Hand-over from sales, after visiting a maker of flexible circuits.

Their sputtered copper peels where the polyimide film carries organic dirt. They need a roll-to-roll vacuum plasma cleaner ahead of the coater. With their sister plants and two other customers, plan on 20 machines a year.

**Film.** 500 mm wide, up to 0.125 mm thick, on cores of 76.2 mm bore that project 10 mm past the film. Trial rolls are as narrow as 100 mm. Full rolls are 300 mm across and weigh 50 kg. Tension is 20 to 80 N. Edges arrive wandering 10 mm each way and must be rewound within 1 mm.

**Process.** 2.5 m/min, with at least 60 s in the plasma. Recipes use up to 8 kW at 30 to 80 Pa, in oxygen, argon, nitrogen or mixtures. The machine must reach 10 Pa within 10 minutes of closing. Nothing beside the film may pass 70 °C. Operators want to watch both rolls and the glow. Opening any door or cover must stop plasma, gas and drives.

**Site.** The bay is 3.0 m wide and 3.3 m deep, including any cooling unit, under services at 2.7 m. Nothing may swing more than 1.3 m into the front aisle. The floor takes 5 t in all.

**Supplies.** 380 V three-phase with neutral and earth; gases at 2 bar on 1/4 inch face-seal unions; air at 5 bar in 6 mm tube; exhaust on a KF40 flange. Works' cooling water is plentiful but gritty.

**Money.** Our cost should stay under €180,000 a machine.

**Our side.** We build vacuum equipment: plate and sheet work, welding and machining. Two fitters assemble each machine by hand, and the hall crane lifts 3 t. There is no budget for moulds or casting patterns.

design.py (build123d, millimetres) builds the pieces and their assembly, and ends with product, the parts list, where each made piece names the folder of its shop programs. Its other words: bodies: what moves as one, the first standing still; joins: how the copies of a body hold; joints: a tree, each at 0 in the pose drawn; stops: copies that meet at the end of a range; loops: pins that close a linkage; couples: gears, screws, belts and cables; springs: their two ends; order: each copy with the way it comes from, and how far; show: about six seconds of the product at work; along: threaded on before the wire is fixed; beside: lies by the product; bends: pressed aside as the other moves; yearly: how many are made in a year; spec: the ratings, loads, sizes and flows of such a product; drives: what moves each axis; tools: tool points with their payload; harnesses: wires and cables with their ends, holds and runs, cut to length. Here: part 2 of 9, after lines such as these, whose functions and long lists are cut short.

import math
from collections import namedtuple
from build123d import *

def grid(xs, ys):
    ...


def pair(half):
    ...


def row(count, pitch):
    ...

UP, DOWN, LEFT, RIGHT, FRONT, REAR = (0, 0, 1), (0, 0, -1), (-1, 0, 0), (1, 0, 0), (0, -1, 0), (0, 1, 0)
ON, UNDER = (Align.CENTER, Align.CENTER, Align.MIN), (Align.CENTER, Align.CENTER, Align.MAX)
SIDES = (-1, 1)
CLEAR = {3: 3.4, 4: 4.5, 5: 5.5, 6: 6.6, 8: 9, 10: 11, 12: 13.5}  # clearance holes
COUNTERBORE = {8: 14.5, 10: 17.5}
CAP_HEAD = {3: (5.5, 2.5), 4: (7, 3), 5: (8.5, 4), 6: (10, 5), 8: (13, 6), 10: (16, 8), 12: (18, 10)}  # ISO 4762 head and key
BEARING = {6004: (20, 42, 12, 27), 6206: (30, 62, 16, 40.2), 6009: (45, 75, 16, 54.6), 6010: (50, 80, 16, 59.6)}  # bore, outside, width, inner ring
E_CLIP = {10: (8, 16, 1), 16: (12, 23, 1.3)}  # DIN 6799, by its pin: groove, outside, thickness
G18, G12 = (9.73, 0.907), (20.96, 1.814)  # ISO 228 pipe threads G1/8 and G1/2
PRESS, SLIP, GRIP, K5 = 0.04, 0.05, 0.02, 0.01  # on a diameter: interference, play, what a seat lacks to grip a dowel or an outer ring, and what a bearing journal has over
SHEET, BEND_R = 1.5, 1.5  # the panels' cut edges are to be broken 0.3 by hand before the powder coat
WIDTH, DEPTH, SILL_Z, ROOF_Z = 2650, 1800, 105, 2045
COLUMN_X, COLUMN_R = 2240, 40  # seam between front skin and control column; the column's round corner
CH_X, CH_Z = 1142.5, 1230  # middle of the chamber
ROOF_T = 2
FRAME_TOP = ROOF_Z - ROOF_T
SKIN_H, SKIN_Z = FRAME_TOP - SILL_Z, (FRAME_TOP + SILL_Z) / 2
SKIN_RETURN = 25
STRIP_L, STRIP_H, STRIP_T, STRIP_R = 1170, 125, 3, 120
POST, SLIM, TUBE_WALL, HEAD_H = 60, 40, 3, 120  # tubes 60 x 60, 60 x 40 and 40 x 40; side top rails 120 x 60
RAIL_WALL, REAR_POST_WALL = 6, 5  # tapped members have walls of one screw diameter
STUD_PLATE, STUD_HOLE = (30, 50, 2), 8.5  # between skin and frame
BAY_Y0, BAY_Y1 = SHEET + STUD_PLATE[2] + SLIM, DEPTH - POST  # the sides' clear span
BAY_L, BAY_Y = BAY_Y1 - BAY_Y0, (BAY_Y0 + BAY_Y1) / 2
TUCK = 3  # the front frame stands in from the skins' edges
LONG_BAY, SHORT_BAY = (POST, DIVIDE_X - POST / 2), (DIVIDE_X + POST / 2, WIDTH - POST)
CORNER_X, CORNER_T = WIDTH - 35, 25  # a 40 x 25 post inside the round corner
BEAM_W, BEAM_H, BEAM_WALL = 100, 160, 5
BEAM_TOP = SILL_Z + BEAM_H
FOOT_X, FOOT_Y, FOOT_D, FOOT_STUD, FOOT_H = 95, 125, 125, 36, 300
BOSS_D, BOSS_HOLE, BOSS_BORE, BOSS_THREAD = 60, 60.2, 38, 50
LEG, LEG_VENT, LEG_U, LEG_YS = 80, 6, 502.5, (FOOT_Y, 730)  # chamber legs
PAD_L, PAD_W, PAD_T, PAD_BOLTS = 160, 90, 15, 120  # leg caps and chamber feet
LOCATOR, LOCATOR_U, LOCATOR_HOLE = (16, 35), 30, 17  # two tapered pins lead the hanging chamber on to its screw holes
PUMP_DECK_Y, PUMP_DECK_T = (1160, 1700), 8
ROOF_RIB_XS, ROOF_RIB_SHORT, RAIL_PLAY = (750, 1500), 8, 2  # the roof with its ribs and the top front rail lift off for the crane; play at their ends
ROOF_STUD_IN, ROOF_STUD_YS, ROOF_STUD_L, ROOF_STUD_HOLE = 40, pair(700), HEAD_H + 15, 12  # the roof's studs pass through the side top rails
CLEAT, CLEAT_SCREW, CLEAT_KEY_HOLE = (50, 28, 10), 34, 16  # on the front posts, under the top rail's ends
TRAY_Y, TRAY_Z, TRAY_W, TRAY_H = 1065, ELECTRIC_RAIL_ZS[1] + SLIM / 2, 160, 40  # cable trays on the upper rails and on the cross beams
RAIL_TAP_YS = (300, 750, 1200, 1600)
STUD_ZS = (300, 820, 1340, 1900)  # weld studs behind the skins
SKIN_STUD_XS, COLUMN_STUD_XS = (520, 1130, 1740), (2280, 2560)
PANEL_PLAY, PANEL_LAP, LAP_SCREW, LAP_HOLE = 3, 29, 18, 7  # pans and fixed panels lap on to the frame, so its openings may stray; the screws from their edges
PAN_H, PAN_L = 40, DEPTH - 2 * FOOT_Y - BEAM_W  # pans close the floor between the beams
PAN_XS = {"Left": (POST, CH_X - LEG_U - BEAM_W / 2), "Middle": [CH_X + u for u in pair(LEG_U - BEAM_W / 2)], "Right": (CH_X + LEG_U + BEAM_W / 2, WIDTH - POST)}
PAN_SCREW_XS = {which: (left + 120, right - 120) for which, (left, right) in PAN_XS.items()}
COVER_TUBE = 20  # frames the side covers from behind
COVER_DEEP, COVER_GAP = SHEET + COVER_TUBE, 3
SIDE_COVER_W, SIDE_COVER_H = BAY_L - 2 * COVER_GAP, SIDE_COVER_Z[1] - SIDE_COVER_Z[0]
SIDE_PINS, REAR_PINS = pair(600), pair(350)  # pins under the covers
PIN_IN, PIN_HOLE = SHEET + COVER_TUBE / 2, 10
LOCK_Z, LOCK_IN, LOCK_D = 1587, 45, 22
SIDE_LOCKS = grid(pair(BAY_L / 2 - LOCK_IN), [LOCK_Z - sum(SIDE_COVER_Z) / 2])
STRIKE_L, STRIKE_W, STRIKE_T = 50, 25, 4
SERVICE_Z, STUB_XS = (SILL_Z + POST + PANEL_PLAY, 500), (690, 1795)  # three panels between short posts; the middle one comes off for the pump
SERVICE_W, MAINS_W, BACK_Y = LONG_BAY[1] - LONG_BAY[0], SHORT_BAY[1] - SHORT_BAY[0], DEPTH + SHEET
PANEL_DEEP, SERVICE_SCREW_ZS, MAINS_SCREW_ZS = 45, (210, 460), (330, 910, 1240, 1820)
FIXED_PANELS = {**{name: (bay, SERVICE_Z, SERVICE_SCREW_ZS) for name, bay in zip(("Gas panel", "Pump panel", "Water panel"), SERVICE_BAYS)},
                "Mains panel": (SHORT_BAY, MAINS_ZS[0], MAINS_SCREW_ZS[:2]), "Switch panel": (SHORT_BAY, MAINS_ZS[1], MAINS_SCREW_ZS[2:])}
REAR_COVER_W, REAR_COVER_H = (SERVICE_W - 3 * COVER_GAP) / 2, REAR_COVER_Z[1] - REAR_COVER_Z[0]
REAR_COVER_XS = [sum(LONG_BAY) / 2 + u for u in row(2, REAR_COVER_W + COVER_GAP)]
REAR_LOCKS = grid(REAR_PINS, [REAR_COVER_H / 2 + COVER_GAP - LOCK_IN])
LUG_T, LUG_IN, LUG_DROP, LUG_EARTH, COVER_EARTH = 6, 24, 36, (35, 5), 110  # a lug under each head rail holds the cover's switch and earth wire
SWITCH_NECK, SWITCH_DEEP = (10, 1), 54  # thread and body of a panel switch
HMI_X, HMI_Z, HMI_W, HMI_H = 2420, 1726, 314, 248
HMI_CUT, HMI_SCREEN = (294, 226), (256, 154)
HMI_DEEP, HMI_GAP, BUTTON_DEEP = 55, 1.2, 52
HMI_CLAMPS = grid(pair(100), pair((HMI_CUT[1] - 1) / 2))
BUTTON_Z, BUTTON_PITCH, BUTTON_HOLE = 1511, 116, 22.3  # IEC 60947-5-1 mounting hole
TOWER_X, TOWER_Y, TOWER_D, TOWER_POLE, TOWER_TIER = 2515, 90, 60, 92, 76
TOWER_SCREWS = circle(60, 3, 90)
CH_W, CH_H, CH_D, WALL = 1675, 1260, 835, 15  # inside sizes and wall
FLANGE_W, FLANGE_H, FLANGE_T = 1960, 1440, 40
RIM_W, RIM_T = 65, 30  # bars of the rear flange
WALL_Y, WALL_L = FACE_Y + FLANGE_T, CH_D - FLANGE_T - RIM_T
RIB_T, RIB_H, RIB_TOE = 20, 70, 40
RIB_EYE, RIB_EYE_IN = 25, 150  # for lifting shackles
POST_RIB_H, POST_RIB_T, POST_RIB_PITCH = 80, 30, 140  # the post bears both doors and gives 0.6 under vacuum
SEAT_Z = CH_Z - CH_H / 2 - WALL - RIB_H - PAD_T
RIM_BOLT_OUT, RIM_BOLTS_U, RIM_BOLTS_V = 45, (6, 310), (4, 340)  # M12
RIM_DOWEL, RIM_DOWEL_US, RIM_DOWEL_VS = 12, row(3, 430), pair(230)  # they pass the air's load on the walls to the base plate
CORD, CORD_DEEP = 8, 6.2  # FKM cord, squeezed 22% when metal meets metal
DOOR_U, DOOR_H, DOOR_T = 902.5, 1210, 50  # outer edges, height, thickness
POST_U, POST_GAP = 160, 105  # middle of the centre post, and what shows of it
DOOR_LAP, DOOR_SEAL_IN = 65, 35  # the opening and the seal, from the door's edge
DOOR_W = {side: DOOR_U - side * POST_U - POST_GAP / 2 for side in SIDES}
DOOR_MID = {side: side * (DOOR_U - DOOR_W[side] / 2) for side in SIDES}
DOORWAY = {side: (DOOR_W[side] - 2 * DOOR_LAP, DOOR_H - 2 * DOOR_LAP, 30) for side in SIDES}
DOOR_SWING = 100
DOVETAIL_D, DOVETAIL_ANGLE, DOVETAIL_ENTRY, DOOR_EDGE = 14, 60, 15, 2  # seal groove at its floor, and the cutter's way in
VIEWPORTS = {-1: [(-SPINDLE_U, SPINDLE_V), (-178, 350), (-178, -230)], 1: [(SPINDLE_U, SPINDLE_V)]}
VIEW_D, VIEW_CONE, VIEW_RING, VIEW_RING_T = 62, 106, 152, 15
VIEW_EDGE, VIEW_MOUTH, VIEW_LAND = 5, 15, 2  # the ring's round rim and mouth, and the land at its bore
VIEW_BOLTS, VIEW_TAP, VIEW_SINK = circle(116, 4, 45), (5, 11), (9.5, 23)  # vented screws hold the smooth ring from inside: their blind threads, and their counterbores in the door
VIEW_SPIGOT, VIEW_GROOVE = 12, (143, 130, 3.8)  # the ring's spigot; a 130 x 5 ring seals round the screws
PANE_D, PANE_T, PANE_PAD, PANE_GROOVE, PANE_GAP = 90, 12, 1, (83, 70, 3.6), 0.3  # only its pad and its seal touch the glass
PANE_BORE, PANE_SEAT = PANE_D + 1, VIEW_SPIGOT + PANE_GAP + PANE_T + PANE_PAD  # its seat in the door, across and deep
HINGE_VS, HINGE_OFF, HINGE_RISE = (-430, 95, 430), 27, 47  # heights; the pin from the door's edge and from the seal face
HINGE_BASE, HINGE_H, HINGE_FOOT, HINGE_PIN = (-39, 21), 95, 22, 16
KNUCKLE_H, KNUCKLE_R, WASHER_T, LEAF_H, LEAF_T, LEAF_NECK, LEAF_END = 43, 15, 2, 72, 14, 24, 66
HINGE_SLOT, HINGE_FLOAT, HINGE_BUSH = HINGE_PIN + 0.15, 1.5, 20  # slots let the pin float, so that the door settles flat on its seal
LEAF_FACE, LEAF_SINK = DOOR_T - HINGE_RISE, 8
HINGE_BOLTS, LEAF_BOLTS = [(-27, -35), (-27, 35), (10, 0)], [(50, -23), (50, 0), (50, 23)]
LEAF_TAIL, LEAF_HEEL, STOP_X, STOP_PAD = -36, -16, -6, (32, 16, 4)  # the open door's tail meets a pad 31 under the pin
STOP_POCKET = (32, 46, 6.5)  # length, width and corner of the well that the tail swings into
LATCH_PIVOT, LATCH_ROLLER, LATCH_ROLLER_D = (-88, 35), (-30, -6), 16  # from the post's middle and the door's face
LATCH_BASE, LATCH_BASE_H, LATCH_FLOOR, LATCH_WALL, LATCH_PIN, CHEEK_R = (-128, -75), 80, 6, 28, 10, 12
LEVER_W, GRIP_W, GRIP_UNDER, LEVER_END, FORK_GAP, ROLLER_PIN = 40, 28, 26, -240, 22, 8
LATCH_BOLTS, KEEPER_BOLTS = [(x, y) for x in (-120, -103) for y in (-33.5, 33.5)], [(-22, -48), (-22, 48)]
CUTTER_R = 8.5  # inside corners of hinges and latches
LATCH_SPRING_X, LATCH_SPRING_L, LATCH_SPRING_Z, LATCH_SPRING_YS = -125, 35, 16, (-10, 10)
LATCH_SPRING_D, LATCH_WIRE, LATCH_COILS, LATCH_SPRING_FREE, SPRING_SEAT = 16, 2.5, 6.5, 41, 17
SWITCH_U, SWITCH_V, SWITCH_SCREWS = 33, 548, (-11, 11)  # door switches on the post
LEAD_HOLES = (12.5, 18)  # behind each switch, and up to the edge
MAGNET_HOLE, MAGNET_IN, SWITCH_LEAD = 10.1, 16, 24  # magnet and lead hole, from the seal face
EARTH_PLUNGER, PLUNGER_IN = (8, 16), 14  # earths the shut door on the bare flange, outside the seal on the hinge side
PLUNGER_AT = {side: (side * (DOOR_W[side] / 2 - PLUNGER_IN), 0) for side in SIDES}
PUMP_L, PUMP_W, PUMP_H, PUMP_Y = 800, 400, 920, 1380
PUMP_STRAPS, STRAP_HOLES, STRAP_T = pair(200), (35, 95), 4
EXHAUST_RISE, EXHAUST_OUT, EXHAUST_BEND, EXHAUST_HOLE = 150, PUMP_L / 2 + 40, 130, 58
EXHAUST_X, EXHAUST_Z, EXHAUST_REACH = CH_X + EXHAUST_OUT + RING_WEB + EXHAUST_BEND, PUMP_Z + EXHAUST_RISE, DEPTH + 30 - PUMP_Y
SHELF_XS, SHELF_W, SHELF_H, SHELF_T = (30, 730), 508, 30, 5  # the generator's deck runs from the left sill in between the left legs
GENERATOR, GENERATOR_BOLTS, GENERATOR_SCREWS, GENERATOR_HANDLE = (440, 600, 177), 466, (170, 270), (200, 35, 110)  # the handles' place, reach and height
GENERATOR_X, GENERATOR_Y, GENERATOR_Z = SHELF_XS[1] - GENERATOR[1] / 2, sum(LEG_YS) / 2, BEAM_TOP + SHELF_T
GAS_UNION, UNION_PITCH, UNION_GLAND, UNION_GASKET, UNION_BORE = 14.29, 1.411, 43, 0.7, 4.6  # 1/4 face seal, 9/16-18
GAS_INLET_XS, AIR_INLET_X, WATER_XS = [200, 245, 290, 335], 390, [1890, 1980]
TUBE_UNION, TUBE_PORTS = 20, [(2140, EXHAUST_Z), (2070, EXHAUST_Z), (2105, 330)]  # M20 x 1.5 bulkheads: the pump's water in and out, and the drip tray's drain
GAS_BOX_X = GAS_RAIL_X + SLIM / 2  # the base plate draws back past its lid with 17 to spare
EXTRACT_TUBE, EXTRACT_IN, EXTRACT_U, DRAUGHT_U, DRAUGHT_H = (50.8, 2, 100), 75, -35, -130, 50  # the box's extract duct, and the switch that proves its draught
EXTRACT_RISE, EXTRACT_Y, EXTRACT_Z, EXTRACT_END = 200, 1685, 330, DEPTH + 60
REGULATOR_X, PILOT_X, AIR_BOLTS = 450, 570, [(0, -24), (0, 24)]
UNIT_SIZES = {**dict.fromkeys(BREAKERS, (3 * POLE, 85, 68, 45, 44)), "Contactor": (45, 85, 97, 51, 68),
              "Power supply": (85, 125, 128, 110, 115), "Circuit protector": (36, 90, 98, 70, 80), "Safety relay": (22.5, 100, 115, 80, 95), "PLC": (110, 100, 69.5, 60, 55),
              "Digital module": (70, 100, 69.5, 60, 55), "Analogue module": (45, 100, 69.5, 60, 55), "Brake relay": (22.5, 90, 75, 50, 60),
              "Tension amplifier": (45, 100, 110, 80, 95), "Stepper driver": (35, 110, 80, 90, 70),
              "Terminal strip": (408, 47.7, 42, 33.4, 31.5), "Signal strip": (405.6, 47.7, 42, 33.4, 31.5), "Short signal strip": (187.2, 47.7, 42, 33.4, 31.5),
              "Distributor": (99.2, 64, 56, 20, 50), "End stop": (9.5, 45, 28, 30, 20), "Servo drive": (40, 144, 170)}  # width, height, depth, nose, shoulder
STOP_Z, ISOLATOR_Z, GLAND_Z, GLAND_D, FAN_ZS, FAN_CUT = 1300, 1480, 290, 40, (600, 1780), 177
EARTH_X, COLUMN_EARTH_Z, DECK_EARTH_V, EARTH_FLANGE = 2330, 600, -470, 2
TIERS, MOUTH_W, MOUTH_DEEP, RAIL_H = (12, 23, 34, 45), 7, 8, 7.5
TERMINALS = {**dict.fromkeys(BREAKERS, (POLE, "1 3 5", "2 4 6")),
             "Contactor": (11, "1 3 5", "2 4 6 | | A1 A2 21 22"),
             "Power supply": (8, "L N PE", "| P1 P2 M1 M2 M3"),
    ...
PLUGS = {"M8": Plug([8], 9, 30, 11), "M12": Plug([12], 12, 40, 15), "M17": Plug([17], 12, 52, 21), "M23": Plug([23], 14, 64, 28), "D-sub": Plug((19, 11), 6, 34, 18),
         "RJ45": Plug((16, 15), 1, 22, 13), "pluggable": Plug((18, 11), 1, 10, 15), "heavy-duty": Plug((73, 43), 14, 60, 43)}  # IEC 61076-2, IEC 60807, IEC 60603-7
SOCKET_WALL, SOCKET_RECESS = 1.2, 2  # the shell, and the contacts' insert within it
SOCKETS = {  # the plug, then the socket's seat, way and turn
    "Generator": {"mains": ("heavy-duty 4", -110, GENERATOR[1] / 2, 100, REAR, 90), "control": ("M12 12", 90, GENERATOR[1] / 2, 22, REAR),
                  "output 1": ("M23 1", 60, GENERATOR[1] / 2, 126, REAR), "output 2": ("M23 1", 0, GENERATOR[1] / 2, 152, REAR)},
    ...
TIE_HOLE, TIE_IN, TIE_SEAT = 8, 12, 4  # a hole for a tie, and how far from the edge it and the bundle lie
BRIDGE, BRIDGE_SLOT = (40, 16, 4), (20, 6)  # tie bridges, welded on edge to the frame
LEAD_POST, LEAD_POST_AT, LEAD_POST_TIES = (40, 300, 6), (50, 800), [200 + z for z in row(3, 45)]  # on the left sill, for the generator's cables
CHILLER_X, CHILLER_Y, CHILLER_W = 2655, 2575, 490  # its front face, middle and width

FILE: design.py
PLINTH_H, CHILLER_H, CHILLER_BROW, CHILLER_BAND, CHILLER_SLOPE = 24, 608, 497, 410, 120
FILLER, FILLER_D, FILLER_Z = (-72, 80), 158, (618, 680)
FILLER_THREAD, FILLER_PITCH, FILLER_NECK = 120, 4, 20  # the cap screws onto the neck
CHILLER_PORTS = grid([x - CHILLER_X for x in WATER_XS], SIDES)  # the machine's loop on the near side, the condenser's water on the far one
DISPLAY_Y, CHILLER_BUTTON, CHILLER_FOOT, CHILLER_FOOT_IN = -130, (-135, 22, 8), 40, 35  # the display's place; place, size and height of the stop button above it
CHILLER_KNOB = (-80, 28, 8)  # place, size and height of the setting knob below the display


# ---------------------------------------------------------------- Sketches and features that many pieces share

def outline(points, plane=Plane.XY):
    """A closed outline; a third number rounds that corner."""
    with BuildSketch(plane) as sketch:
        with BuildLine():
            Polyline(*[p[:2] for p in points], close=True)
        make_face()
        for p in points:
            if len(p) > 2:
                fillet(sketch.vertices().sort_by_distance((*p[:2], 0))[0], p[2])
    return sketch.sketch


def half_section(outside, inside=None):
    """Half the section of a turned piece, from steps (diameter, from, to) that rise along z."""
    inside = inside or [(0, outside[0][1], outside[-1][2])]
    points = [(d / 2, z) for d, *ends in outside for z in ends] + [(d / 2, z) for d, *ends in inside for z in ends][::-1]
    return outline([p for p, q in zip(points, points[1:] + points[:1]) if p != q], Plane.XZ)


def at(x, y, z, way=UP, turn=0):
    """A place whose own z looks along way; on upright faces its own y is up."""
    x_dir = RIGHT if way in (UP, DOWN) else Vector(UP).cross(Vector(way))
    return Location(Plane((x, y, z), x_dir, way)) * Rot(0, 0, turn)


def drill(mouths, d, depth, way=UP):
    """Holes into the face that looks along way."""
    with Locations(*[at(*mouth, way) for mouth in mouths]):
        Cylinder(d / 2, depth, align=UNDER, mode=Mode.SUBTRACT)


def level(points, z):
    return [(x, y, z) for x, y in points]


def rims(piece, *circles):
    """The round edges about z that have these diameters and heights."""
    return [edge for edge in piece.edges().filter_by(GeomType.CIRCLE) for d, z in circles if abs(2 * edge.radius - d) + (edge.arc_center - Vector(0, 0, z)).length < 0.001]


def block(xs, ys, zs, mode=Mode.ADD):
    """A pad or pocket between limits."""
    with Locations(tuple(sum(span) / 2 for span in (xs, ys, zs))):
        Box(*(abs(b - a) for a, b in (xs, ys, zs)), mode=mode)


def box_tube(wide, high, wall, length):
    """A cold-formed hollow section along z."""
    with BuildPart() as tube:
        with BuildSketch():
            RectangleRounded(wide, high, 2 * wall)
            RectangleRounded(wide - 2 * wall, high - 2 * wall, wall, mode=Mode.SUBTRACT)
        extrude(amount=length)
    return tube.part


def sleeve(outside, bore, length, edge=0):
    with BuildPart() as ring:
        revolve(half_section([(outside, 0, length)], [(bore, 0, length)]), Axis.Z)
        if edge:
            chamfer(ring.edges().filter_by(GeomType.CIRCLE), edge)
    return ring.part


def fold(edge, depth, length, turn, thick=SHEET):
    """A flange bent toward -z at x = edge, turned about z to its side."""
    bend = max(BEND_R, thick) + thick
    with BuildPart() as flange:
        with BuildSketch(Plane.XZ.rotated((0, 0, turn))):
            with Locations((edge - bend, -bend)):
                Circle(bend)
                Circle(bend - thick, mode=Mode.SUBTRACT)
                Rectangle(bend, bend, align=Align.MIN, mode=Mode.INTERSECT)
            with Locations((edge, -bend)):
                Rectangle(thick, depth - bend, align=Align.MAX)
        extrude(amount=length / 2, both=True)
    return flange.part


def tray(wide, high, depths, thick=SHEET):
    """A sheet with its outer face on z = 0 and flanges (right, top, left, bottom; 0 for none), relieved at the corners."""
    bend = max(BEND_R, thick) + thick
    right, top, left, bottom = (size / 2 - bend * bool(depth) for size, depth in zip((wide, high) * 2, depths))
    with BuildPart() as sheet:
        block((-left, right), (-bottom, top), (-thick, 0))
        for k, depth in enumerate(depths):
            across, along = ((wide, high), (high, wide))[k % 2]
            relief = (bend + 0.5) * bool(depths[k - 1] or depths[k - 3])
            if depth:
                add(fold(across / 2, depth, along - 2 * relief, 90 * k, thick))
    return sheet.part


def lap_panel(span, high, deep, screws):
    """Laps over two members that stand span apart along x; its top and bottom flanges go in between them."""
    with BuildPart() as sheet:
        add(tray(span - 2 * PANEL_PLAY, high, (0, deep, 0, deep)))
        block(pair(span / 2 + PANEL_LAP), pair(high / 2 - BEND_R - SHEET), (-SHEET, 0))
        drill(level(grid(pair(span / 2 + LAP_SCREW), screws), 0), LAP_HOLE, SHEET)
    return sheet.part


def racetrack(wide, high, corner, section):
    """A section (x outward, y along z) swept round a rectangle with round corners."""
    with BuildSketch() as plan:
        RectangleRounded(wide, high, corner)
    with BuildPart() as loop:
        sweep(Plane((wide / 2, 0, 0), RIGHT, FRONT) * section, plan.sketch.wire())
    return loop.part


def bent_tube(corners, d, wall, radius):
    first, second = (Vector(b) - Vector(a) for a, b in zip(corners[:2], corners[1:]))
    with BuildPart() as tube:
        with BuildLine() as path:
            FilletPolyline(*corners, radius=radius)
        with BuildSketch(Plane(corners[0], first.cross(second), first)):
            Circle(d / 2)
            Circle(d / 2 - wall, mode=Mode.SUBTRACT)
        sweep(path=path.line)
    return tube.part


def to(x=None, y=None, z=None):
    return (x, y, z)


def route(start, *moves):
    """The corners of a run; each move names only the coordinates that change."""
    points = [Vector(start)]
    for move in moves:
        corner = Vector(*(old if new is None else new for old, new in zip(points[-1], move)))
        points += [corner] * (corner != points[-1])
    return points


def add_sockets(piece):
    """The sockets of a bought unit."""
    for kind, *seat in SOCKETS.get(piece, {}).values():
        plug = PLUGS[kind.split()[0]]
        for less, depth, mode in ((0, plug.high + SOCKET_WALL, Mode.ADD), (2 * SOCKET_WALL, SOCKET_RECESS, Mode.SUBTRACT)):
            with Locations(at(*seat) * Pos(0, 0, plug.high)):
                if len(plug.nose) == 1:
                    Cylinder((plug.nose[0] - less) / 2, depth, align=UNDER, mode=mode)
                else:
                    Box(*(size - less for size in plug.nose), depth, align=UNDER, mode=mode)


def terminal_places(piece):
    """The mouth of each terminal of a unit, by its name."""
    pitch, *sides = TERMINALS[piece]
    return {name: (u, side * UNIT_SIZES[piece][1] / 2, z) for side, rows in zip((1, -1), sides) for z, names in zip(TIERS, rows.split("|"))
            for name, u in zip(names.split(), row(len(names.split()), pitch))}


def add_terminals(mouths, pitch):
    """Square mouths in faces that look along y."""
    size = min(0.6 * pitch, MOUTH_W)
    with Locations(*mouths):
        Box(size, 2 * MOUTH_DEEP, size, mode=Mode.SUBTRACT)


def hexagon(flats, z):
    with BuildSketch(Plane.XY.offset(z)) as sketch:
        RegularPolygon(flats / 2, 6, major_radius=False)
    return sketch.sketch


# ---------------------------------------------------------------- Standard parts

def make_cap_screw(d, length, vented=False):
    head, key = CAP_HEAD[d]
    with BuildPart() as screw:
        revolve(half_section([(d, -length, 0), (head, 0, d)]), Axis.Z)
        extrude(hexagon(key, d), -0.55 * d, mode=Mode.SUBTRACT)
        if vented:
            drill([(0, 0, d)], d / 5, length + d)
    return screw.part


def make_hexagon_screw(d, length, flats, high):
    with BuildPart() as screw:
        extrude(hexagon(flats, 0), high)
        Cylinder(d / 2, length, align=UNDER)
    return screw.part


def make_button_screw(d, length):
    with BuildPart() as screw:
        revolve(outline([(0, -length), (d / 2, -length), (d / 2, 0), (0.9 * d, 0), (0.9 * d, 0.15 * d), (0.45 * d, 0.55 * d), (0, 0.55 * d)], Plane.XZ), Axis.Z)
        extrude(hexagon(0.6 * d, 0.55 * d), -0.35 * d, mode=Mode.SUBTRACT)
    return screw.part


def make_earthing_screw(d, length):
    with BuildPart() as screw:
        add(make_button_screw(d, length))
        Cylinder(1.1 * d, 0.15 * d, align=ON)  # teeth under this flange cut through paint and lock it
    return screw.part


def make_set_screw(d, length):
    with BuildPart() as screw:
        Cylinder(d / 2, length, align=UNDER)
        extrude(hexagon(d / 2, 0), -d / 2, mode=Mode.SUBTRACT)
    return screw.part


def make_nut(d, flats, high):
    with BuildPart() as nut:
        extrude(hexagon(flats, 0), high)
        drill([(0, 0, high)], d, high)
    return nut.part


def make_lock_nut(d, outside, high):
    with BuildPart() as nut:
        add(sleeve(outside, d, high))
        with PolarLocations(outside / 2, 4):
            Box(5, 6, high, align=ON, mode=Mode.SUBTRACT)
        revolve(half_section([(outside, 0, 1)], [(d + 8, 0, 1)]), Axis.Z, mode=Mode.SUBTRACT)  # bears on the inner ring only
    return nut.part


def make_dowel(d, length):
    with BuildPart() as pin:
        Cylinder(d / 2, length, align=ON)
    return pin.part


def make_e_clip(groove, outside, thick):
    with BuildPart() as clip:
        add(sleeve(outside, groove, thick))
        block((0, outside), pair(0.4 * groove), (0, thick), Mode.SUBTRACT)
    return clip.part


def make_o_ring(bore, cord):
    with BuildPart() as ring:
        Torus((bore + cord) / 2, cord / 2)
    return ring.part


def make_inner_ring(size):
    bore, _, wide, race = BEARING[size]
    return sleeve(race, bore, wide)


def make_outer_ring(size):
    _, outside, wide, race = BEARING[size]
    return sleeve(outside, race + 0.2, wide)


# ---------------------------------------------------------------- Frame: members lie along their own z

def make_main_beam():
    with BuildPart() as beam:
        add(box_tube(BEAM_W, BEAM_H, BEAM_WALL, WIDTH - 2 * POST))
        drill([(0, BEAM_H / 2, x - POST) for x in (FOOT_X, WIDTH - FOOT_X)], BOSS_HOLE, BEAM_H, REAR)
        drill([(y, -BEAM_H / 2, x - POST) for xs in PAN_SCREW_XS.values() for x, y in grid(xs, pair(BEAM_W / 2 - LAP_SCREW))], 5, BEAM_WALL, FRONT)
    return beam.part


def make_cross_beam():
    with BuildPart() as beam:
        add(box_tube(BEAM_W, BEAM_H, BEAM_WALL, PAN_L))
        drill([(0, BEAM_H / 2, TRAY_Y - FOOT_Y - BEAM_W / 2)], 5, BEAM_WALL, REAR)
    return beam.part


def make_foot_boss():
    with BuildPart() as boss:
        revolve(half_section([(BOSS_D, 0, BEAM_H)], [(FOOT_STUD, 0, BOSS_THREAD), (BOSS_BORE, BOSS_THREAD, BEAM_H)]), Axis.Z)
        chamfer(rims(boss, (BOSS_D, 0), (BOSS_D, BEAM_H)), 3)  # takes the weld
    return boss.part


def make_chamber_leg():
    with BuildPart() as leg:
        add(box_tube(LEG, LEG, BEAM_WALL, SEAT_Z - PAD_T - BEAM_TOP))
        drill([(0, LEG / 2, 30)], LEG_VENT, BEAM_WALL, REAR)
    return leg.part


def make_leg_cap():
    with BuildPart() as cap:
        Box(PAD_L, PAD_W + 10, PAD_T, align=UNDER)
        drill(level(grid([*row(2, PAD_BOLTS), LOCATOR_U], [0]), 0), 12, PAD_T)
    return cap.part


def make_locating_pin():
    d, high = LOCATOR
    with BuildPart() as pin:
        revolve(half_section([(12, -12, 0), (d, 0, PAD_T), (8, high, high)]), Axis.Z)
        extrude(hexagon(5, high), -5, mode=Mode.SUBTRACT)
    return pin.part


def make_generator_rail():
    return box_tube(SLIM, BEAM_H - POST, TUBE_WALL, GENERATOR_BOLTS)


def make_generator_deck():
    """A channel with its underside on z = 0; its flanges guide the generator as it slides."""
    with BuildPart() as channel:
        add(tray(SHELF_XS[1] - SHELF_XS[0], SHELF_W, (0, SHELF_H, 0, SHELF_H), SHELF_T))
        drill(level(grid([GENERATOR_X - y - sum(SHELF_XS) / 2 for y in GENERATOR_SCREWS], row(2, GENERATOR_BOLTS)), 0), 6, SHELF_T)
    return channel.part


def make_pump_deck():
    with BuildPart() as plate:
        block(pair(LEG_U + 20), [y - PUMP_Y for y in PUMP_DECK_Y], (0, PUMP_DECK_T))
        fillet(plate.edges().filter_by(Axis.Z), 10)
        drill(level(grid(PUMP_STRAPS, [PUMP_W / 2 + STRAP_HOLES[0]]), PUMP_DECK_T), 8, PUMP_DECK_T)
    return plate.part


def make_side_sill():
    with BuildPart() as sill:
        add(box_tube(POST, POST, TUBE_WALL, BAY_L))
        drill([(POST / 2 - PIN_IN, POST / 2, BAY_L / 2 + u) for u in SIDE_PINS], PIN_HOLE, TUBE_WALL, REAR)
    return sill.part


def make_side_head_rail():
    with BuildPart() as rail:
        add(box_tube(POST, HEAD_H, TUBE_WALL, BAY_L))
        drill([(POST / 2 - ROOF_STUD_IN, HEAD_H / 2, BAY_L / 2 + y) for y in ROOF_STUD_YS], ROOF_STUD_HOLE, HEAD_H, REAR)
    return rail.part


def make_front_post():
    with BuildPart() as post:
        add(box_tube(POST, SLIM, TUBE_WALL, SKIN_H - 2 * TUCK))
        drill([(0, SLIM / 2, z - SILL_Z - TUCK) for z in STUD_ZS], STUD_HOLE, SLIM, REAR)
    return post.part


def make_corner_post():
    return box_tube(SLIM, CORNER_T, TUBE_WALL, SKIN_H - 2 * TUCK)


def front_rail(start, end, studs):
    with BuildPart() as rail:
        add(box_tube(SLIM, POST, TUBE_WALL, end - start))
        drill([(SLIM / 2, 0, x - start) for x in studs], STUD_HOLE, SLIM, RIGHT)
    return rail.part


def make_long_front_rail():
    return front_rail(POST + TUCK, LONG_BAY[1], SKIN_STUD_XS)


def make_top_front_rail():
    start, end = POST + TUCK + RAIL_PLAY, LONG_BAY[1] - RAIL_PLAY
    inset = CLEAT_SCREW - RAIL_PLAY
    with BuildPart() as rail:
        add(front_rail(start, end, SKIN_STUD_XS))
        for d, depth in ((CLEAR[8], POST), (CLEAT_KEY_HOLE, TUBE_WALL)):  # the screw's head passes the upper wall
            drill([(0, POST / 2, z) for z in (inset, end - start - inset)], d, depth, REAR)
    return rail.part


def make_rail_cleat():
    length, wide, thick = CLEAT
    with BuildPart() as cleat:
        extrude(outline([(0, -wide / 2), (length, -wide / 2, 6), (length, wide / 2, 6), (0, wide / 2)]), thick, dir=DOWN)
        drill([(CLEAT_SCREW, 0, 0)], 8, thick)
    return cleat.part


def make_short_front_rail():
    return front_rail(SHORT_BAY[0], CORNER_X - SLIM / 2, COLUMN_STUD_XS)


def rear_post(left_taps, right_taps, low=SILL_Z, high=FRAME_TOP):
    with BuildPart() as post:
        add(box_tube(POST, POST, REAR_POST_WALL, high - low))
        drill([(x, POST / 2, z - low) for x, heights in zip(pair(POST / 2 - LAP_SCREW), (left_taps, right_taps)) for z in heights], 5, REAR_POST_WALL, REAR)
    return post.part


def make_stub_post():
    return rear_post(SERVICE_SCREW_ZS, SERVICE_SCREW_ZS, SILL_Z + POST, SERVICE_Z[1])


def make_left_rear_post():
    return rear_post((), SERVICE_SCREW_ZS)


def make_middle_rear_post():
    return rear_post(SERVICE_SCREW_ZS, MAINS_SCREW_ZS)


def make_right_rear_post():
    return rear_post(MAINS_SCREW_ZS, ())


def make_long_rear_rail():
    return box_tube(POST, POST, TUBE_WALL, SERVICE_W)


def make_short_rear_rail():
    return box_tube(POST, POST, TUBE_WALL, MAINS_W)


def make_roof_bow():
    return box_tube(SLIM, SLIM, TUBE_WALL, BAY_L)


def make_roof_rib():
    return box_tube(SLIM, SLIM, TUBE_WALL, BAY_L - 2 * ROOF_RIB_SHORT)


def make_mounting_rail():
    with BuildPart() as rail:
        add(box_tube(SLIM, SLIM, RAIL_WALL, BAY_L))
        drill([(-SLIM / 2, 0, y - BAY_Y0) for y in RAIL_TAP_YS], 6, RAIL_WALL, LEFT)
        drill([(0, SLIM / 2, TRAY_Y - BAY_Y0)], 5, RAIL_WALL, REAR)
    return rail.part

def make_lock_strike():
    with BuildPart() as strike:
        extrude(outline([(0, -STRIKE_L / 2), (0, STRIKE_L / 2), (-STRIKE_W, STRIKE_L / 2, 8), (-STRIKE_W, -STRIKE_L / 2, 8)]), STRIKE_T, dir=DOWN)
    return strike.part


def make_switch_lug():
    with BuildPart() as lug:
        extrude(outline([(-20, LUG_DROP), (-20, -14, 6), (50, -14, 6), (50, LUG_DROP)]), LUG_T, dir=DOWN)
        drill([(0, 0, 0)], SWITCH_NECK[0] + 0.3, LUG_T)
        drill([(*LUG_EARTH, 0)], 6, LUG_T)
    return lug.part


def make_floor_pan(which):
    """Its own x points forward."""
    left, right = PAN_XS[which]
    with BuildPart() as pan:
        add(lap_panel(PAN_L, right - left - 2 * PANEL_PLAY, PAN_H, [x - (left + right) / 2 for x in PAN_SCREW_XS[which]]))
        if which == "Middle":
            with BuildSketch():
                with Locations((PAN_L / 2 - 150, 0)):  # air for the generator and the pump
                    with GridLocations(20, 150, 10, 5):
                        SlotOverall(120, 6, rotation=90)
            extrude(amount=-SHEET, mode=Mode.SUBTRACT)
    return pan.part


def make_roof():
    with BuildPart() as roof:
        extrude(outline([(0, 0), (WIDTH, 0, COLUMN_R), (WIDTH, DEPTH, 2 * TUBE_WALL), (0, DEPTH, 2 * TUBE_WALL)]), ROOF_T, dir=UP)
        drill([(TOWER_X, TOWER_Y, ROOF_T)], 18, ROOF_T)
        drill([(TOWER_X + x, TOWER_Y + y, ROOF_T) for x, y in TOWER_SCREWS], CLEAR[4], ROOF_T)
    return roof.part


def make_roof_stud():
    with BuildPart() as stud:
        revolve(half_section([(9, 0, 1), (8, 1, ROOF_STUD_L)]), Axis.Z)
        chamfer(rims(stud, (8, ROOF_STUD_L)), 1.5)
    return stud.part


def make_levelling_foot():
    rim, stud = FOOT_D / 2, FOOT_STUD / 2
    with BuildPart() as foot:
        revolve(outline([(0, 7), (rim, 7), (rim, 22, 8), (24, 48, 10), (stud + 2, 62), (stud, 62), (stud, FOOT_H), (0, FOOT_H)], Plane.XZ), Axis.Z)
        extrude(hexagon(17, FOOT_H), -15, mode=Mode.SUBTRACT)
    return foot.part


def make_foot_pad():
    return make_dowel(FOOT_D - 2, 7)


# ---------------------------------------------------------------- Skins and covers: the outer face lies on z = 0

def make_front_skin():
    with BuildPart() as skin:
        add(tray(COLUMN_X, SKIN_H, (0, 0, BAY_Y0 - 0.5, 0)))
        with BuildSketch():
            with Locations((CH_X - COLUMN_X / 2, CH_Z - SKIN_Z)):
                RectangleRounded(2 * (DOOR_U + COVER_GAP), DOOR_H + 2 * COVER_GAP, 3)
                with Locations(*grid(pair(DOOR_U + (HINGE_OFF - HINGE_BASE[0]) / 2), HINGE_VS)):
                    Rectangle(HINGE_OFF - HINGE_BASE[0] + 3, HINGE_H + 3)
        extrude(amount=-SHEET, mode=Mode.SUBTRACT)
    return skin.part


def make_control_column():
    flat = WIDTH - COLUMN_R - COLUMN_X
    with BuildPart() as column:
        add(tray(flat, SKIN_H, (0, SKIN_RETURN, 0, SKIN_RETURN)))
        for side in SIDES:  # the flanges end short of the round corner
            block((flat / 2 - 5, flat / 2), (side * SKIN_H / 2, side * (SKIN_H / 2 - BEND_R - SHEET)), (-SKIN_RETURN, 0), Mode.SUBTRACT)
        with BuildSketch(Plane.XZ):
            with Locations((flat / 2, -COLUMN_R)):
                Circle(COLUMN_R)
                Circle(COLUMN_R - SHEET, mode=Mode.SUBTRACT)
                Rectangle(COLUMN_R, COLUMN_R, align=Align.MIN, mode=Mode.INTERSECT)
        extrude(amount=SKIN_H / 2, both=True)
        block((flat / 2 + COLUMN_R - SHEET, flat / 2 + COLUMN_R), pair(SKIN_H / 2), (0.5 - BAY_Y0, -COLUMN_R))
        middle = HMI_X - COLUMN_X - flat / 2
        with Locations((middle, HMI_Z - SKIN_Z)):
            Box(*HMI_CUT, SHEET, align=UNDER, mode=Mode.SUBTRACT)
        drill([(middle + u, BUTTON_Z - SKIN_Z, 0) for u in row(3, BUTTON_PITCH)], BUTTON_HOLE, SHEET)
    return column.part


def make_name_strip():
    with BuildPart() as strip:
        extrude(outline([(0, 0), (0, -STRIP_H), (STRIP_L, -STRIP_H, STRIP_R), (STRIP_L, 0)]), STRIP_T, dir=UP)
    return strip.part


def make_side_cover():
    with BuildPart() as sheet:
        with BuildSketch():
            RectangleRounded(SIDE_COVER_W, SIDE_COVER_H, 2)
        extrude(amount=-SHEET)
        drill(level(SIDE_LOCKS, 0), BUTTON_HOLE, SHEET)
    return sheet.part


def make_cover_rail():
    return box_tube(COVER_TUBE, COVER_TUBE, SHEET, SIDE_COVER_W - 2 * COVER_TUBE)


def make_cover_stile():
    return box_tube(COVER_TUBE, COVER_TUBE, SHEET, SIDE_COVER_H)


def make_rear_cover():
    with BuildPart() as sheet:
        add(tray(REAR_COVER_W, REAR_COVER_H, [COVER_DEEP] * 4))
        drill(level(REAR_LOCKS, 0), BUTTON_HOLE, SHEET)
        with BuildSketch():
            with Locations(*grid([0], pair(480))):  # vents for the pump's heat
                with GridLocations(150, 20, 5, 6):
                    SlotOverall(120, 6)
        extrude(amount=-SHEET, mode=Mode.SUBTRACT)
    return sheet.part


def make_cover_pin():
    with BuildPart() as pin:
        revolve(half_section([(PIN_HOLE - 1, -COVER_GAP - 9, -COVER_GAP), (14, -COVER_GAP, 0)]), Axis.Z)
        chamfer(pin.edges().sort_by(Axis.Z)[0], 1.5)
    return pin.part


def fixed_panel(name, holes, filter_z=None):
    """It looks rearward; its holes are given as (diameter, x, z) in the cabinet."""
    (left, right), (low, high), screws = FIXED_PANELS[name]
    wide, x0, z0 = right - left, (left + right) / 2, (low + high) / 2
    with BuildPart() as panel:
        add(lap_panel(wide, high - low, PANEL_DEEP, [z - z0 for z in screws]))
        for d, x, z in holes:
            drill([(x0 - x, z - z0, 0)], d, SHEET)
        for x in map(sum, grid(REAR_COVER_XS, REAR_PINS)):
            if left < x < right:
                drill([(x0 - x, high - z0, -PIN_IN - SHEET)], PIN_HOLE, SHEET, REAR)
        if filter_z:
            with Locations((0, filter_z - z0)):
                Box(FAN_CUT, FAN_CUT, SHEET, align=UNDER, mode=Mode.SUBTRACT)
    return panel.part


def make_gas_panel():
    holes = [(GAS_UNION + 0.4, x, EXHAUST_Z) for x in GAS_INLET_XS + [AIR_INLET_X]] + [(CLEAR[5], x, EXHAUST_Z + v) for x in (REGULATOR_X, PILOT_X) for _, v in AIR_BOLTS]
    return fixed_panel("Gas panel", holes + [(EXHAUST_HOLE, GAS_BOX_X + EXTRACT_IN, EXTRACT_Z)])


def make_pump_panel():
    return fixed_panel("Pump panel", [(EXHAUST_HOLE, EXHAUST_X, EXHAUST_Z)])


def make_water_panel():
    return fixed_panel("Water panel", [(G12[0] + 0.4, x, EXHAUST_Z) for x in WATER_XS] + [(TUBE_UNION + 0.4, *port) for port in TUBE_PORTS])


def make_mains_panel():
    return fixed_panel("Mains panel", [(GLAND_D + 0.3, sum(SHORT_BAY) / 2, GLAND_Z)], filter_z=FAN_ZS[0])


def make_switch_panel():
    return fixed_panel("Switch panel", [(BUTTON_HOLE, sum(SHORT_BAY) / 2, z) for z in (STOP_Z, ISOLATOR_Z)], filter_z=FAN_ZS[1])


def make_weld_stud():
    """Its nut clamps the frame against the plate, so the show face is not drawn into the hole."""
    with BuildPart() as stud:
        Box(*STUD_PLATE, align=ON)
        Cylinder(3, STUD_PLATE[2] + 50, align=ON)
    return stud.part


def make_flange_nut(d, flats, flange):
    with BuildPart() as nut:
        add(make_nut(d, flats, d))
        add(sleeve(flange, d, d / 5))
    return nut.part


def make_lock_housing():
    """With the spindle that turns in it"""
    with BuildPart() as housing:
        revolve(half_section([(12, -COVER_DEEP - STRIKE_T, -18), (LOCK_D, -18, 0), (28, 0, 5)]), Axis.Z)
        chamfer(rims(housing, (28, 5)), 2)
        drill([(0, 0, 5)], 18, 1)
        block(pair(1), pair(8), (1, 4), Mode.SUBTRACT)  # key slot
        Box(8, 8, COVER_DEEP + STRIKE_T + 4, align=UNDER)
    return housing.part


def make_lock_cam():
    with BuildPart() as cam:
        extrude(outline([(-9, -9, 4), (35, -9, 4), (35, 9, 4), (-9, 9, 4)], Plane.XY.offset(-COVER_DEEP - STRIKE_T)), 4, dir=DOWN)
        Box(8, 8, 100, mode=Mode.SUBTRACT)
    return cam.part


def make_cover_switch():
    with BuildPart() as switch:
        block(pair(15), pair(8), (-SWITCH_DEEP, -LUG_T))
        revolve(half_section([(SWITCH_NECK[0], -LUG_T, 15), (6, 15, LUG_IN - SHEET)]), Axis.Z)
        add_sockets("Cover switch")
    return switch.part


def make_earth_stud():
    """Its wide flange stays free of paint, and bears the terminal's whole palm."""
    with BuildPart() as stud:
        revolve(half_section([(14, 0, EARTH_FLANGE), (6, EARTH_FLANGE, 16)]), Axis.Z)
    return stud.part


def make_tie_bridge():
    """Stands on y = 0; the cable lies along its upper edge."""
    length, high, thick = BRIDGE
    with BuildPart() as bridge:
        extrude(outline([(-length / 2, 0), (length / 2, 0), (length / 2, high, 5), (-length / 2, high, 5)]), thick / 2, both=True)
        with BuildSketch():
            with Locations((0, high / 2)):
                SlotOverall(*BRIDGE_SLOT)
        extrude(amount=thick, both=True, mode=Mode.SUBTRACT)
    return bridge.part


def make_lead_post():
    """Stands on y = 0; each cable crosses it between two holes."""
    (wide, high, thick), (first, second, _) = LEAD_POST, LEAD_POST_TIES
    with BuildPart() as post:
        extrude(outline([(-wide / 2, 0), (wide / 2, 0), (wide / 2, high, 8), (-wide / 2, high, 8)]), thick, dir=DOWN)
        drill(level(grid([0], [second + z for z in row(4, second - first)]), 0), TIE_HOLE, thick)
    return post.part


# ---------------------------------------------------------------- Controls in view

def make_touch_panel():
    with BuildPart() as panel:
        with BuildSketch():
            RectangleRounded(HMI_W, HMI_H, 6)
        extrude(amount=7)
        chamfer(panel.edges().group_by(Axis.Z)[-1], 3)
        with Locations((0, 0, 7)):
            Box(HMI_W - 14, HMI_SCREEN[1] + 22, 1, align=UNDER, mode=Mode.SUBTRACT)
            Box(*(size + 2 * HMI_GAP for size in HMI_SCREEN), 3, align=UNDER, mode=Mode.SUBTRACT)
        Box(HMI_CUT[0] - 1, HMI_CUT[1] - 1, HMI_DEEP, align=UNDER)
        with Locations(*level(HMI_CLAMPS, -20)):
            Box(14, 12, 6, mode=Mode.SUBTRACT)
        add_sockets("Touch panel")
    return panel.part


def make_panel_clamp():
    """Hooks into the touch panel's case and bears on the back of the sheet."""
    with BuildPart() as clamp:
        block(pair(7), (-6, 12), (-23, -17))
        with Locations((0, 7, -SHEET)):
            Cylinder(3, 28, align=UNDER)
    return clamp.part


def make_touch_screen():
    with BuildPart() as screen:
        block(pair(HMI_SCREEN[0] / 2), pair(HMI_SCREEN[1] / 2), (4, 6))
    return screen.part


def make_button_body():
    with BuildPart() as body:
        revolve(half_section([(20, -BUTTON_DEEP, -16), (22, -16, 0), (35, 0, 11)], [(0, -BUTTON_DEEP, 4), (27.2, 4, 11)]), Axis.Z)
    return body.part


def make_button_lens():
    with BuildPart() as lens:
        revolve(outline([(0, 4), (13.5, 4), (13.5, 14, 2.5), (0, 14)], Plane.XZ), Axis.Z)
    return lens.part


def make_tower_stem():
    with BuildPart() as stem:
        revolve(outline([(0, 0), (0, -4), (8.5, -4), (8.5, 0), (38, 0), (38, 6, 2), (23, 6), (15, 20), (15, 30), (11, 32), (11, TOWER_POLE - 8), (20, TOWER_POLE), (7, TOWER_POLE), (7, 0)], Plane.XZ), Axis.Z)
        add_sockets("Tower stem")
        drill(level(TOWER_SCREWS, 6), CLEAR[4], 6)
    return stem.part


def make_tower_tier(top=False):
    with BuildPart() as tier:
        Cylinder(TOWER_D / 2, TOWER_TIER, align=ON)
        chamfer(tier.edges().filter_by(GeomType.CIRCLE), 1)
        Cylinder(7, 10, align=UNDER)  # plugs into the part below
        if not top:
            drill([(0, 0, TOWER_TIER)], 14, 10)
    return tier.part


# ---------------------------------------------------------------- Chamber: seal welds inside, stitch welds outside

def make_front_flange():
    with BuildPart() as flange:
        with BuildSketch():
            RectangleRounded(FLANGE_W, FLANGE_H, 20)
            for side in SIDES:
                with Locations((DOOR_MID[side], 0)):
                    RectangleRounded(*DOORWAY[side], mode=Mode.SUBTRACT)
        extrude(amount=-FLANGE_T)
        for side in SIDES:
            switch = POST_U + side * SWITCH_U
            drill([(side * (DOOR_U + HINGE_OFF - x), v + y, 0) for v in HINGE_VS for x, y in HINGE_BOLTS], 10, 26)
            drill([(POST_U - side * x, y, 0) for x, y in KEEPER_BOLTS], 8, 20)
            drill([(switch, SWITCH_V + y, 0) for y in SWITCH_SCREWS], 3, 11)
            drill([(switch, SWITCH_V, 0)], LEAD_HOLES[0], SWITCH_LEAD)  # the switch's lead runs up inside the plate, in air
            drill([(switch, FLANGE_H / 2, -SWITCH_LEAD)], LEAD_HOLES[1], FLANGE_H / 2 - SWITCH_V + 20, REAR)
    return flange.part


def wall_plate(wide):
    with BuildPart() as plate:
        Box(wide, WALL_L, WALL, align=ON)
    return plate.part


def make_long_wall():
    return wall_plate(CH_W + 2 * WALL)


def make_side_wall():
    return wall_plate(CH_H)


def rib(length, high, thick, toe, run, *radius):
    """A stiffener that stands on y = 0 and falls to its toes at both ends; a radius rounds its shoulders."""
    half = length / 2
    with BuildPart() as plate:
        extrude(outline([(-half, 0), (half, 0), (half, toe), (half - run, high, *radius), (run - half, high, *radius), (-half, toe)]), thick / 2, both=True)
    return plate.part


def make_wall_rib():
    """Its front end takes the centre post's moment, so it meets the flange at full height and is welded all round."""
    half = WALL_L / 2
    with BuildPart() as plate:
        extrude(outline([(-half, 0), (half, 0), (half, RIB_TOE), (half - RIB_H + RIB_TOE, RIB_H), (-half, RIB_H)]), RIB_T / 2, both=True)
        drill(level(grid(pair(half - RIB_EYE_IN), [RIB_H / 2]), RIB_T / 2), RIB_EYE, RIB_T)
    return plate.part


def make_post_rib():
    return rib(CH_H, POST_RIB_H, POST_RIB_T, 55, 60)


def make_long_rim_bar():
    with BuildPart() as bar:
        block(pair(CH_W / 2 + RIM_W), (0, RIM_W), (0, RIM_T))
        drill(level(grid(row(*RIM_BOLTS_U), [RIM_BOLT_OUT]), RIM_T), 12, RIM_T)
        drill(level(grid(RIM_DOWEL_US, [RIM_BOLT_OUT]), RIM_T), RIM_DOWEL - GRIP, RIM_T)
    return bar.part


def make_short_rim_bar():
    with BuildPart() as bar:
        block((0, RIM_W), pair(CH_H / 2), (0, RIM_T))
        drill(level(grid([RIM_BOLT_OUT], row(*RIM_BOLTS_V)), RIM_T), 12, RIM_T)
        drill(level(grid([RIM_BOLT_OUT], RIM_DOWEL_VS), RIM_T), RIM_DOWEL - GRIP, RIM_T)
    return bar.part


def make_chamber_foot():
    with BuildPart() as foot:
        Box(PAD_L, PAD_W, PAD_T, align=ON)
        drill(level(grid(row(2, PAD_BOLTS), [0]), PAD_T), CLEAR[12], PAD_T)
        drill([(LOCATOR_U, 0, PAD_T)], LOCATOR_HOLE, PAD_T)
    return foot.part


# ---------------------------------------------------------------- Doors: the seal face lies on z = 0

def cord_ring(wide, high, corner):
    with BuildSketch() as cord:
        Circle(CORD / 2)
    return racetrack(wide, high, corner, cord.sketch)


def door_seal_path(side):
    return DOOR_W[side] - 2 * DOOR_SEAL_IN, DOOR_H - 2 * DOOR_SEAL_IN, 60


def dovetail(floor, deep):
    """The corners of a seal groove that keeps its ring, from the middle of its mouth."""
    mouth = floor / 2 - deep / math.tan(math.radians(DOVETAIL_ANGLE))
    return [(-mouth, 0), (mouth, 0), (floor / 2, deep), (-floor / 2, deep)]


def door(side):
    wide, ports = DOOR_W[side], [(u - DOOR_MID[side], v) for u, v in VIEWPORTS[side]]
    groove = racetrack(*door_seal_path(side), outline(dovetail(DOVETAIL_D, CORD_DEEP)))
    with BuildPart() as plate:
        Box(wide, DOOR_H, DOOR_T, align=ON)
        chamfer(plate.edges().group_by(Axis.Z)[-1], DOOR_EDGE)
        add(groove, mode=Mode.SUBTRACT)
        drill([(0, DOOR_SEAL_IN - DOOR_H / 2, 0)], DOVETAIL_ENTRY, CORD_DEEP, DOWN)
        drill(level(ports, DOOR_T), VIEW_D, DOOR_T)
        drill(level(ports, DOOR_T), PANE_BORE, PANE_SEAT)
        for d, depth in ((CLEAR[VIEW_TAP[0]], DOOR_T), VIEW_SINK):
            drill([(u + x, v + y, 0) for u, v in ports for x, y in VIEW_BOLTS], d, depth, DOWN)
        drill([(side * (wide / 2 + HINGE_OFF - x), v + y, DOOR_T) for v in HINGE_VS for x, y in LEAF_BOLTS], 8, 25)
        drill([(POST_U - side * x - DOOR_MID[side], y, DOOR_T) for x, y in LATCH_BOLTS], 6, 20)
        drill([(-side * wide / 2, SWITCH_V, MAGNET_IN)], MAGNET_HOLE, 5, (-side, 0, 0))
        drill([(x, DOOR_H / 2, DOOR_T / 2) for x in pair(wide / 4)], 12, 25, REAR)  # for eye bolts
        drill([(*PLUNGER_AT[side], 0)], EARTH_PLUNGER[0], EARTH_PLUNGER[1] + 6, DOWN)
    return plate.part


def make_left_door():
    return door(-1)


def make_right_door():
    return door(1)


def make_pane_pad():
    """Keeps the glass off its seat, on which the air presses it with 450 N."""
    return sleeve(PANE_D, VIEW_D + 6, PANE_PAD)


def make_viewport_ring():
    """Its back lies on the door, z = 0, and is sealed to it; its spigot is sealed to the pane."""
    bore, rim, spigot = VIEW_D / 2, VIEW_RING / 2, PANE_BORE - 4 * SLIP
    back = [(bore, -VIEW_SPIGOT), (spigot / 2, -VIEW_SPIGOT), (spigot / 2, 0), (rim, 0)]
    face = [(rim, VIEW_RING_T, VIEW_EDGE), (VIEW_CONE / 2, VIEW_RING_T, VIEW_MOUTH), (bore, VIEW_LAND - VIEW_SPIGOT)]
    with BuildPart() as ring:
        revolve(outline(back + face, Plane.XZ), Axis.Z)
        chamfer(rims(ring, (spigot, -VIEW_SPIGOT)), 1)
        for (outer, inner, deep), z in ((PANE_GROOVE, -VIEW_SPIGOT), (VIEW_GROOVE, 0)):
            revolve(half_section([(outer, z, z + deep)], [(inner, z, z + deep)]), Axis.Z, mode=Mode.SUBTRACT)
        drill(level(VIEW_BOLTS, 0), *VIEW_TAP, DOWN)
    return ring.part


def make_hinge_base():
    """Stands on the seal face under the pin; its own x points at the door."""
    with BuildPart() as base:
        block(HINGE_BASE, pair(HINGE_H / 2), (0, HINGE_FOOT))
        fillet(base.edges().filter_by(Axis.Z), 4)
        with BuildSketch(Plane.XZ):
            with Locations((0, HINGE_RISE)):
                Circle(KNUCKLE_R)
                Rectangle(2 * KNUCKLE_R, HINGE_RISE - HINGE_FOOT, align=(Align.CENTER, Align.MAX))
        extrude(amount=HINGE_H / 2, both=True)
        block(pair(16), (-KNUCKLE_H / 2 - WASHER_T, KNUCKLE_H / 2 + WASHER_T), (HINGE_FOOT, HINGE_RISE + 16), Mode.SUBTRACT)
        with BuildSketch(Plane.XZ):
            with Locations((0, HINGE_RISE + HINGE_FLOAT / 2)):
                SlotCenterToCenter(HINGE_FLOAT, HINGE_SLOT, rotation=90)
        extrude(amount=HINGE_H / 2, both=True, mode=Mode.SUBTRACT)
        with BuildSketch(Plane.XY.offset(HINGE_FOOT)):
            with Locations((STOP_X + STOP_PAD[2], 0)):
                RectangleRounded(*STOP_POCKET, align=(Align.MAX, Align.CENTER))
        extrude(amount=-STOP_PAD[1], mode=Mode.SUBTRACT)
        with Locations(*level(HINGE_BOLTS, HINGE_FOOT)):
            CounterBoreHole(CLEAR[10] / 2, COUNTERBORE[10] / 2, 11)
    return base.part


def make_hinge_leaf():
    """About the pin; when the door is wide open its tail lies flat on the base's pad, and loads the pin across its slot."""
    top, swing = LEAF_FACE + LEAF_T, math.radians(DOOR_SWING)
    tip, root = ((x, (x * math.cos(swing) - STOP_X) / math.sin(swing)) for x in (LEAF_TAIL, LEAF_HEEL))
    wing = [(0, KNUCKLE_H / 2), (19, KNUCKLE_H / 2, 5.5), (19, LEAF_H / 2, 4), (LEAF_END, LEAF_H / 2, 4)]
    with BuildPart() as leaf:
        extrude(outline(wing + [(x, -y, *r) for x, y, *r in wing[::-1]], Plane.XY.offset(LEAF_FACE)), LEAF_T, dir=UP)
        extrude(outline([(LEAF_TAIL, top), tip, (*root, CUTTER_R), (LEAF_HEEL, -16, 10), (LEAF_NECK, -16, 10), (LEAF_NECK, top)], Plane.XZ), KNUCKLE_H / 2, both=True)
        drill([(0, KNUCKLE_H / 2, 0)], HINGE_BUSH, KNUCKLE_H, REAR)
        with Locations(*level(LEAF_BOLTS, top)):
            CounterBoreHole(CLEAR[8] / 2, COUNTERBORE[8] / 2, LEAF_SINK)
    return leaf.part


def make_stop_pad():
    with BuildPart() as pad:
        Box(*STOP_PAD, align=ON)
    return pad.part


def make_hinge_bush():
    return sleeve(HINGE_BUSH + PRESS, HINGE_PIN + SLIP, KNUCKLE_H, 0.5)


def headed_pin(d, grip):
    """A pin with its head on z = 0 and a DIN 6799 groove past the grip."""
    groove, _, clip = E_CLIP[d]
    end = -grip - 0.2 - clip - 0.05
    with BuildPart() as pin:
        revolve(half_section([(d - SLIP, end - 3, end), (groove, end, -grip - 0.2), (d - SLIP, -grip - 0.2, 0), (d + 5, 0, 3)]), Axis.Z)
        chamfer([pin.edges().sort_by(Axis.Z)[k] for k in (0, -1)], 0.8)
    return pin.part


def make_hinge_pin():
    return headed_pin(HINGE_PIN, HINGE_H)


def make_thrust_washer():
    return sleeve(28, HINGE_PIN + 0.2, WASHER_T)


def make_latch_base():
    """Latch pieces share one frame: z = 0 on the door's face, x = 0 in the middle of the post."""
    (back, nose), (px, pz), wall, half = LATCH_BASE, LATCH_PIVOT, LATCH_SPRING_X + 2, LEVER_W / 2 + 0.2
    with BuildPart() as base:
        block(LATCH_BASE, pair(LATCH_BASE_H / 2), (0, LATCH_FLOOR))
        fillet(base.edges().filter_by(Axis.Z), 4)
        extrude(outline([(back, 0), (nose, 0), (nose, pz + CHEEK_R, CHEEK_R), (back, pz + CHEEK_R, CHEEK_R)], Plane.XZ), LEVER_W / 2 + 7, both=True)
        block(LATCH_BASE, pair(half), (LATCH_WALL, pz + CHEEK_R), Mode.SUBTRACT)
        extrude(outline([(wall, -half, CUTTER_R), (nose, -half), (nose, half), (wall, half, CUTTER_R)], Plane.XY.offset(LATCH_FLOOR)), LATCH_WALL, dir=UP, mode=Mode.SUBTRACT)
        drill([(nose, y, LATCH_SPRING_Z) for y in LATCH_SPRING_YS], SPRING_SEAT, nose - LATCH_SPRING_X, RIGHT)
        drill([(px, LATCH_BASE_H / 2, pz)], LATCH_PIN, LATCH_BASE_H, REAR)
        drill(level(LATCH_BOLTS, LATCH_FLOOR), CLEAR[6], LATCH_FLOOR)
    return base.part
